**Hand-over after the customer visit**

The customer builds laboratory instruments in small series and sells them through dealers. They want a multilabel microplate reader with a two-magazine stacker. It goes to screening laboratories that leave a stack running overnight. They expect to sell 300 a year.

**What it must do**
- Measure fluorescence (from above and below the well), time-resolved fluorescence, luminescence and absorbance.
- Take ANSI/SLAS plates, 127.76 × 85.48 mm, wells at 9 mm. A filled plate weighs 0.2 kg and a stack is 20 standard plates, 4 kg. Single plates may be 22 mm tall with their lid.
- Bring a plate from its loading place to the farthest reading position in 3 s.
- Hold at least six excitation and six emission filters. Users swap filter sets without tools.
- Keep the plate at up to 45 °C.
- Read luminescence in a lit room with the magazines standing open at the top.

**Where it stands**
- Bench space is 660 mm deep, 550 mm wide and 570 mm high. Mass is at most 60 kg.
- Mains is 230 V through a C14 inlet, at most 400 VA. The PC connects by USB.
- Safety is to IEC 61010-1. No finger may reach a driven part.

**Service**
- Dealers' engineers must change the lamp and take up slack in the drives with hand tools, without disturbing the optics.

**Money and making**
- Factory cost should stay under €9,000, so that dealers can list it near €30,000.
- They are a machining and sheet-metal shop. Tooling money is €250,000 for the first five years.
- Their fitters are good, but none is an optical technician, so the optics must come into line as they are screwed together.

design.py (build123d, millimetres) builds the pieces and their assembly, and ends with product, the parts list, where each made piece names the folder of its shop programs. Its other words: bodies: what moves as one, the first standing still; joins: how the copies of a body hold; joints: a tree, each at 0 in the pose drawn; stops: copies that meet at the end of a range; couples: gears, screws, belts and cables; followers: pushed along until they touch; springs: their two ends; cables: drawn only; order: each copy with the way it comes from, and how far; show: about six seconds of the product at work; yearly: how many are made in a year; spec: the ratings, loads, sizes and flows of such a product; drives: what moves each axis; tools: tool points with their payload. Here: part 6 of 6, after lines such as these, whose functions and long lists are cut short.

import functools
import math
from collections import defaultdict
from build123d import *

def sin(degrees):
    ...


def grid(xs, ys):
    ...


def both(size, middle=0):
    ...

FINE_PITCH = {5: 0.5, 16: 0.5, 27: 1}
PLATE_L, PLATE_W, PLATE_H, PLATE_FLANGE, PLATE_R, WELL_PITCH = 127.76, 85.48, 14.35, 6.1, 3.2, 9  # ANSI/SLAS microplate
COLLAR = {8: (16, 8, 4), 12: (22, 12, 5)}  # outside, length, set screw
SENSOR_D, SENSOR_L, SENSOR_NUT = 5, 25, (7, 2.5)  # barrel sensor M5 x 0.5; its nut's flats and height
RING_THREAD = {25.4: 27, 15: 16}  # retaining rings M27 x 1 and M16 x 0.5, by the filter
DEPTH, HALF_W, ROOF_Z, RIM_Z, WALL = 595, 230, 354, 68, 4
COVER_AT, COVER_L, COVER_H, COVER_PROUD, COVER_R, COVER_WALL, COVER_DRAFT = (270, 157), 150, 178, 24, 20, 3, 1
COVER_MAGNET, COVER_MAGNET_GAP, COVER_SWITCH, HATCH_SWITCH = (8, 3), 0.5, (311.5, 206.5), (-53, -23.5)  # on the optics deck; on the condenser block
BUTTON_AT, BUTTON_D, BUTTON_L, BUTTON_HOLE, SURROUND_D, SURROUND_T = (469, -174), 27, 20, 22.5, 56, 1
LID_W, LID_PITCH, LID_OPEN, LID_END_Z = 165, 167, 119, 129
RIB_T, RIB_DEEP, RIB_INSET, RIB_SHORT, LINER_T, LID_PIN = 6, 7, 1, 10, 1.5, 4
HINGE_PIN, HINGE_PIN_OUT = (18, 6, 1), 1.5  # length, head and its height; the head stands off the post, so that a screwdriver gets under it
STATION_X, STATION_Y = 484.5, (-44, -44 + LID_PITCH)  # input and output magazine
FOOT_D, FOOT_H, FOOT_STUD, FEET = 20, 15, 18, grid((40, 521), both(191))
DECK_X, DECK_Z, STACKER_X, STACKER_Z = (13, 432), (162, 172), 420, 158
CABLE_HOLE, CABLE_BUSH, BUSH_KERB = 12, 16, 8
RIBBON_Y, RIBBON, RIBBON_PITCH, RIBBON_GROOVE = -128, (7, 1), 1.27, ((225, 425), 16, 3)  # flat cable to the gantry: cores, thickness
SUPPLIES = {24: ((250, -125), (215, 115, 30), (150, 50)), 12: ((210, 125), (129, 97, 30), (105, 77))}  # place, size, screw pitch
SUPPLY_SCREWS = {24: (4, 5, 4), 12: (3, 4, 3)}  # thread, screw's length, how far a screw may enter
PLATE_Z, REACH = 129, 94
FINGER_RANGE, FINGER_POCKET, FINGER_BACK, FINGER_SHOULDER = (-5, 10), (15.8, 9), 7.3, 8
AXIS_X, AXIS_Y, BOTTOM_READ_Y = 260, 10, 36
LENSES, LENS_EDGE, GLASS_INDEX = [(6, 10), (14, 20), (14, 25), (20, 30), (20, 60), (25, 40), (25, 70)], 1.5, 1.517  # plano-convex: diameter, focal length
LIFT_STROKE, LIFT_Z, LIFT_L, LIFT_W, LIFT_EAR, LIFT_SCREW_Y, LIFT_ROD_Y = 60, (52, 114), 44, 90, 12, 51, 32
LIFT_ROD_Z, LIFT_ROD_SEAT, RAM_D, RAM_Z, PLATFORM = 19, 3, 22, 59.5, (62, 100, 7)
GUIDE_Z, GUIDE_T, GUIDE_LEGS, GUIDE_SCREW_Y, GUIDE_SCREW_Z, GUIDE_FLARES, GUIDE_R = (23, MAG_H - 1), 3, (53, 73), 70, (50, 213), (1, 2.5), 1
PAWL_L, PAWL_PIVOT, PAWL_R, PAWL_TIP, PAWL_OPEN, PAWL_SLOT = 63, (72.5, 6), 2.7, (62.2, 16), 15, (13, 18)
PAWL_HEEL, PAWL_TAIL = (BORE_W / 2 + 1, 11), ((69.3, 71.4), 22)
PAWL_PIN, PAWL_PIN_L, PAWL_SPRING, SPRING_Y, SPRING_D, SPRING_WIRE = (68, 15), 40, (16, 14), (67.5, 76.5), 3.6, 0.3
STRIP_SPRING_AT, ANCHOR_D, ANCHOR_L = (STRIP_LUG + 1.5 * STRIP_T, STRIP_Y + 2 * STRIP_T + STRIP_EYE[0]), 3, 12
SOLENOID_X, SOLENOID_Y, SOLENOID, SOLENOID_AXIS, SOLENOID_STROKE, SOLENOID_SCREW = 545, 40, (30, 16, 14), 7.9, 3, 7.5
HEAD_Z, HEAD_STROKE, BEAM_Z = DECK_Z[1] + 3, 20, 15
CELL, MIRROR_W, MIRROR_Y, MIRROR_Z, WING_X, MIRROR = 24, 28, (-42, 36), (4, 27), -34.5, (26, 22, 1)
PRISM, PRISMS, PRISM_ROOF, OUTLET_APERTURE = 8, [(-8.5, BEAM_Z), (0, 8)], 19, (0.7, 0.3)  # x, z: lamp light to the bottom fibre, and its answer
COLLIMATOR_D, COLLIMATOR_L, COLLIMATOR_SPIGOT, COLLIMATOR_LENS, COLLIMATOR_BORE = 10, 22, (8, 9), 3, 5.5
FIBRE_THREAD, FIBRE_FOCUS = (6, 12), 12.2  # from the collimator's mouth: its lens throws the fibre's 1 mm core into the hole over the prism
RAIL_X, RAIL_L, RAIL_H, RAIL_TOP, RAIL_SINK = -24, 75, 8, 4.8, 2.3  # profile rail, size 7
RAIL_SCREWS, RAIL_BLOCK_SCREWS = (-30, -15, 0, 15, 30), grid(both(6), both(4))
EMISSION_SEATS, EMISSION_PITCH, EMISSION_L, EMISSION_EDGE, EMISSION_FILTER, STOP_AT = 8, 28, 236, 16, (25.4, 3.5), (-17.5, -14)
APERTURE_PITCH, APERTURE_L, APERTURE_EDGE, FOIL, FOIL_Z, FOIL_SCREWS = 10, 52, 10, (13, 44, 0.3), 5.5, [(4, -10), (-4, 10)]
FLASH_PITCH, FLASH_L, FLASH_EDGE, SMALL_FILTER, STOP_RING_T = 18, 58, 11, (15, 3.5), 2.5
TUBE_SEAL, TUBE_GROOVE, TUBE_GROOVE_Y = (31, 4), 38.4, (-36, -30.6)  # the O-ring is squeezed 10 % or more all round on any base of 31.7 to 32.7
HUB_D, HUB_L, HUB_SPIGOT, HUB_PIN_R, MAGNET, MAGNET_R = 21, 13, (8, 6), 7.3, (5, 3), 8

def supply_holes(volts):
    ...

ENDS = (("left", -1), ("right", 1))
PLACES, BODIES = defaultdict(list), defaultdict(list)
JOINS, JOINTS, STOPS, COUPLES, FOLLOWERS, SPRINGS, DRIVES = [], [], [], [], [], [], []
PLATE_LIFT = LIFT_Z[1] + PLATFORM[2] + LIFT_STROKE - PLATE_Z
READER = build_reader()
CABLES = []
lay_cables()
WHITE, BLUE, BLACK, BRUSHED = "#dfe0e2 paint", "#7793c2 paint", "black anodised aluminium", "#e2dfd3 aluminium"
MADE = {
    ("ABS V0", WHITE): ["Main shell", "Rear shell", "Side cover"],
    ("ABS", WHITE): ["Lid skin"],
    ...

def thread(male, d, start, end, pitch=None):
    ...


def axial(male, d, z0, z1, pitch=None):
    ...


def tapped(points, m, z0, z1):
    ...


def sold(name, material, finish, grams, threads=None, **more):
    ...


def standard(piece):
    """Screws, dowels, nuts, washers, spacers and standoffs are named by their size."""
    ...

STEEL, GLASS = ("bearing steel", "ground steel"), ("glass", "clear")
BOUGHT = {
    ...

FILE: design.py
    **{f"Collar {d}": sold(f"set-screw shaft collar {d} x {outside} x {length}", "steel", "blackened steel", grams, [thread(False, m, (d / 2, 0, length / 2), (outside / 2, 0, length / 2))])
       for (d, (outside, length, m)), grams in zip(COLLAR.items(), (9, 24))},
    "Rail": sold(f"profile rail and carriage miniature 7, standard, {RAIL_L} long, 0.98 kN", *STEEL, 17),
    "Rail carriage": sold(f"profile rail and carriage miniature 7, standard, {RAIL_L} long, 0.98 kN", *STEEL, 10, tapped(RAIL_BLOCK_SCREWS, 2, RAIL_H, RAIL_H - 2.5)),
    "Pawl pin": sold(f"hardened ground shaft 3 m6 x {PAWL_PIN_L}", *STEEL, 2.2),
    "Hinge pin": sold(f"clevis pin with head, {LID_PIN} x {HINGE_PIN[0]}, head {HINGE_PIN[1]} x {HINGE_PIN[2]}", "stainless steel", "stainless steel", 2),
    "Buffer": {"bought": "FOOT 10x3"},
    "Insert M3": {"bought": "INSERT M3x4"},
    "Earth stud": {"bought": "STUD M4x12"},
    "Foot": sold("rubber foot with stud 20 x 15, M6 x 18, 17 kg", "rubber on steel", "black rubber", 11, axial(True, 6, 0, FOOT_STUD)),
    "Grommet": sold("rubber grommet for a 14 mm hole, 14 x 10, 1.5 mm panel", "rubber", "black rubber", 1),
    "Cable bush": sold(f"split rubber cable bush for a {CABLE_BUSH} mm hole, bore {CABLE_HOLE}, 10 long", "rubber", "black rubber", 1.5),
    "Floor bush": sold(f"split rubber cable bush for a {CABLE_BUSH} mm hole, bore {CABLE_HOLE}, 10 long, with a collar {BUSH_KERB} high", "rubber", "black rubber", 3),
    "Ribbon clamp": sold(f"self-adhesive clamp for {RIBBON[0]}-way flat cable", "pa6", "white plastic", 0.4),
    "Tube seal": {"bought": f"ORING {TUBE_SEAL[0]}x{TUBE_SEAL[1]}"},
    "Magnet": {"bought": f"MAGNET {MAGNET[0]}x{MAGNET[1]}"},
    "Cover magnet": {"bought": f"MAGNET {COVER_MAGNET[0]}x{COVER_MAGNET[1]}"},
    "Cover switch": sold("reed switch with flange, 23 x 14 x 6, normally open, 24 V 0.5 A", "pbt, glass-filled", "black plastic", 3),
    "Lamp cut-out": sold("thermal cut-out 70 C, 10 A, with a flange for two M3 screws", "phenolic", "black plastic", 4),
    "Nylon spacer": sold("round spacer M3 x 2, bore 3.2, outside 7, nylon", "pa6", "white plastic", 0.1),
    "Toothed washer": sold("toothed lock washer DIN 6797 M4, 4.3 x 8 x 0.5", "spring steel", "zinc steel", 0.1),
    "Shell screw": sold("ultra-low head screw M5 x 10, head 13 x 1.5", "steel", WHITE, 3, axial(True, 5, 0, -10)),
    "Shoulder screw": sold("shoulder screw 4 x 2, M3", "stainless steel", "stainless steel", 1, axial(True, 3, 0, -GUIDE_T)),
    "Spring anchor": sold(f"tension spring anchor M{ANCHOR_D} x {ANCHOR_L}, with eye", "stainless steel", "stainless steel", 0.6, axial(True, ANCHOR_D, 0, ANCHOR_L / 2)),
    "Finger screw": sold(f"shoulder screw 4 x {FINGER_SHOULDER}, M3 x 4", "stainless steel", "stainless steel", 1.7, axial(True, 3, 0, -4)),
    "Fan screw": sold("self-tapping fan screw 5 x 10", "steel", "zinc steel", 2, axial(True, 5, 0, -10, -2)),
    "Thumb screw": sold("knurled thumb screw M3 x 28, with collar, head 12 x 9", "steel", "chrome", 7, axial(True, 3, 0, -COVER_PROUD - WALL)),
    "Sensor": sold("inductive proximity sensor M5 x 0.5 x 25, 1.5 mm on all metals, 24 V, NPN", "stainless steel", "stainless steel", 4, axial(True, SENSOR_D, 0, SENSOR_L, FINE_PITCH[SENSOR_D])),
    "Sensor nut": sold("lock nut M5 x 0.5", "stainless steel", "stainless steel", 0.5, axial(False, SENSOR_D, 0, SENSOR_NUT[1], FINE_PITCH[SENSOR_D])),
    "Plate sensor": sold("convergent photoelectric sensor M5 x 0.5 x 25, 20 mm, 24 V, NPN", "stainless steel", "stainless steel", 4, axial(True, SENSOR_D, 0, SENSOR_L, FINE_PITCH[SENSOR_D])),
    "Solenoid": sold(f"push solenoid 24 V, 5 W, frame 30 x 16 x 14, stroke {SOLENOID_STROKE}", "zinc steel", "zinc steel", 24, tapped(grid((0,), both(SOLENOID_SCREW)), 3, 0, 1.2)),
    "Solenoid plunger": sold(f"push solenoid 24 V, 5 W, frame 30 x 16 x 14, stroke {SOLENOID_STROKE}", "nickel-plated steel", "steel", 6),
    "Fan": sold("axial fan with brushless motor, 80 x 25, 24 V 2 W", "pbt, glass-filled", "black plastic", 44),
    "Fan rotor": sold("axial fan with brushless motor, 80 x 25, 24 V 2 W", "pbt, glass-filled", "dark grey plastic", 30),
    **{f"Supply {volts} V": sold(f"enclosed power supply {volts} V {watts} W, {amps} A, {' x '.join(map(str, SUPPLIES[volts][1]))}{kind}", "aluminium", "aluminium", grams,
                                 tapped(supply_holes(volts), SUPPLY_SCREWS[volts][0], 0, SUPPLY_SCREWS[volts][2]))
       for volts, watts, amps, kind, grams in ((24, 200, 8.4, ", with power factor correction and universal input", 720), (12, 100, 8.5, "", 340))},
    "Mains inlet": sold("IEC appliance inlet with switch, fuse and filter, C14, 10 A, snap-in, 2 mm", "pa6", "black plastic", 45),
    "Earth terminal": sold("insulated ring terminal for M4, 1.5 mm2", "copper", "blue plastic", 1),
    "Load button": sold("piezo push switch 22 mm, 24 V, 0.2 A", "aluminium", "white paint", 25, axial(True, 22, 0, -BUTTON_L, 1)),
    "Button nut": sold("panel nut M22 x 1", "brass", "chrome", 5, axial(False, 22, 0, 3, 1)),
    "Foil heater": sold("foil heater 24 V 40 W with thermistor and thermal cut-out, 136 x 200", "polyimide", "orange plastic", 20),
    "Halogen lamp": sold("halogen lamp 12 V 75 W with dichroic cold-light reflector, 50 mm, with ceramic socket", "glass", "chrome", 35),
    "Flash lamp": sold("xenon flash lamp module 24 V 5 W, with its trigger, supply and first lens", "aluminium", "black paint", 140),
    "Photomultiplier": sold("side-window photomultiplier 28 mm with high-voltage socket, set by 0 to 5 V, and coaxial anode lead, 12 V 1 W", "glass", "dark grey plastic", 110),
    "Ferrule": sold("light guide end ferrule 7 x 22", "stainless steel", "stainless steel", 5),
    "Fibre end": sold(f"threaded fibre end M6 x 22 with a collar {COLLIMATOR_L - FIBRE_FOCUS:g} from its tip, core 1 mm, NA 0.22", "stainless steel", "stainless steel", 4.6,
                      axial(True, FIBRE_THREAD[0], 0, COLLIMATOR_L - FIBRE_FOCUS)),
    **{f"Lens {d} f{f}": sold(f"plano-convex lens {d} mm, focal length {f}", *GLASS, round(d * d / 160, 1)) for d, f in LENSES},
    "Mirror prism": sold(f"right-angle mirror prism {PRISM} mm", "glass", "chrome", 0.7),
    **{f"{kind} stop ring": sold(f"threaded retaining ring M{RING_THREAD[d]} x {FINE_PITCH[RING_THREAD[d]]}, {STOP_RING_T} high", "aluminium", BLACK, grams, axial(True, RING_THREAD[d], 0, STOP_RING_T, FINE_PITCH[RING_THREAD[d]]))
       for kind, (d, _), grams in (("Large", EMISSION_FILTER, 1), ("Small", SMALL_FILTER, 0.6))},
    "Large filter": sold("interference filter 25.4 x 3.5", "glass", "green glass", 4),
    "Small filter": sold("interference filter 15 x 3.5", "glass", "blue glass", 1.5),
    "Heat filter": sold("heat-absorbing glass 25 x 4, tempered", *GLASS, 5),
    "UV filter": sold("long-pass glass filter 395 nm, 25 x 1", *GLASS, 1),
    "Window": sold("fused silica window 15 x 2", *GLASS, 1),
    "Beam splitter": sold("beam splitter cube 10 mm, 30 to 70", *GLASS, 2.5),
    "Mirror": sold("quartz plate 26 x 22 x 1 with a mirror patch", *GLASS, 1.3),
    "Microplate": sold("microplate ANSI/SLAS, 96 wells", "PS", "white plastic", 70, prop=True),
}
PIECES = {name: {"folder": name.lower().replace(" ", "_"), "material": material, "finish": finish} for (material, finish), names in MADE.items() for name in names}
PIECES.update({name: BOUGHT.get(name) or standard(name) for name in PLACES if name not in PIECES})


def well(row, column):
    """The plate axes' values that bring one of 96 wells under the head."""
    return {"plate Y": AXIS_X - STATION_X - (row - 3.5) * WELL_PITCH, "plate X": AXIS_Y - STATION_Y[0] - (column - 5.5) * WELL_PITCH}


def lifted(n, height):
    return {f"lift {n}": height, "plate": max(height - LIFT_STROKE + PLATE_LIFT, 0)}


def output_pawls(degrees):
    """The rising plate pushes them aside, their springs shut them under it, and it settles between their lips."""
    return {f"pawl 2 {end}": degrees for end, _ in ENDS}


PICK_UP = LIFT_STROKE - PLATE_LIFT
PAWL_PASS, PAWL_HOLD = 10.5, 2.8
ON_PAWLS = DECK_Z[0] + PAWL_TIP[1] + (PAWL_PIVOT[0] - PAWL_TIP[0]) * sin(PAWL_HOLD) - PLATE_Z + PICK_UP
AT_PAWLS = DECK_Z[0] + PAWL_HEEL[1] - PLATE_H - PLATE_Z + PICK_UP
product = {
    "name": "Multilabel microplate reader with stacker",
    "yearly": 300,
    "pieces": PIECES,
    "bodies": dict(BODIES),
    "joins": JOINS,
    "joints": JOINTS,
    "stops": STOPS,
    "couples": COUPLES,
    "followers": FOLLOWERS,
    "springs": SPRINGS,
    "drives": DRIVES,
    "tools": [{"on": "Plate carrier-1", "at": [STATION_X, STATION_Y[0], PLATE_Z], "payload_kg": 0.2},
              *[{"on": f"Lift platform-{n}", "at": [STATION_X, y, LIFT_Z[1] + PLATFORM[2]], "payload_kg": 4} for n, y in enumerate(STATION_Y, 1)]],
    # Mains 100 to 240 V, 400 VA: fused, switched inlet -> both supplies, each by three cores. The inlet's earth goes to the stud in the plinth,
    #   and from there to the base plate; these two shut the mains in. The supplies limit their own current; the 24 V one corrects its power factor.
    # 24 V 8.4 A: controller -> interlock relay, 5 A fuse and soft-start transistor (1.5 A for 15 ms) -> two driver boards (ten A4988 choppers:
    #   1.2 A a phase for the NEMA 17, 0.67 A for the NEMA 11), each axis with a motor lead; unswitched behind a 1 A fuse, by the power leads' third
    #   core, the driver boards' logic and each axis's home sensor lead (0.5 A fuse); two heaters (1.7 A, a 2.5 A fuse each) by the controller's
    #   switches; behind one 1.5 A fuse two solenoids (0.2 A each, by the interlock relay's second contact and the controller's switches),
    #   the flash lamp (0.2 A) and two fans (0.1 A each).
    # 12 V 8.5 A: controller -> cut-out -> halogen lamp (6.3 A; its switch sets the lamp's energy by pulse width, against the reference diode); controller -> photomultiplier (0.1 A).
    # Inputs: load button, two cover switches in series, and behind a 0.5 A fuse two lid sensors, two magazine sensors and two plate sensors.
    #   When a station has neither a shut lid nor a magazine, or the hatch or the side cover is off, gates open both relay and transistor and stop
    #   tube and flash, whatever the processor does; a cover that is off also puts out the lamp. The processor reads the voltage behind the relay
    #   and behind the transistor, and starts nothing if either has failed shut. The mains switch stops everything.
    "cables": CABLES,
    "order": READER.steps,
    "show": [
        {"move": {"lift 1": PICK_UP, "solenoid left": SOLENOID_STROKE, "solenoid right": SOLENOID_STROKE}, "seconds": 0.3},
        {"move": lifted(1, LIFT_STROKE), "seconds": 0.5},
        {"move": lifted(1, PICK_UP), "seconds": 0.5},
        {"move": {"lift 1": 0, "solenoid left": 0, "solenoid right": 0, "head": HEAD_STROKE}, "seconds": 0.4},
        {"move": {**well(0, 0), "filter wheel": 180, "mirror block": -CELL, "emission slide": -3 * EMISSION_PITCH}, "seconds": 1.1},
        {"move": {"head": 0, "aperture slide": -APERTURE_PITCH}, "seconds": 0.3},
        {"move": well(0, 11), "seconds": 0.5},
        {"move": {**well(7, 11), "mirror block": CELL, "flash slide": FLASH_PITCH, "emission slide": 3 * EMISSION_PITCH}, "seconds": 0.5},
        {"move": well(7, 0), "seconds": 0.5},
        {"move": {"head": HEAD_STROKE, "aperture slide": APERTURE_PITCH}, "seconds": 0.3},
        {"move": {"plate Y": 0, "plate X": LID_PITCH}, "seconds": 0.9},
        {"move": {"lift 2": PICK_UP}, "seconds": 0.2},
        {"move": lifted(2, AT_PAWLS), "seconds": 0.4},
        {"move": {**lifted(2, AT_PAWLS + PLATE_H - PLATE_FLANGE), **output_pawls(PAWL_PASS)}, "seconds": 0.1},
        {"move": {**lifted(2, LIFT_STROKE), **output_pawls(PAWL_PASS)}, "seconds": 0.2},
        {"move": output_pawls(0), "seconds": 0.05},
        {"move": {**lifted(2, ON_PAWLS), **output_pawls(PAWL_HOLD)}, "seconds": 0.1},
        {"move": {"lift 2": 0, **output_pawls(PAWL_HOLD)}, "seconds": 0.4},
    ],
    "spec": {"size": [DEPTH, 493, None], "grams": 52000, "volts": 230, "watts": 400, "hot": {"Foil heater-1": 55, "Foil heater-2": 55}},
}
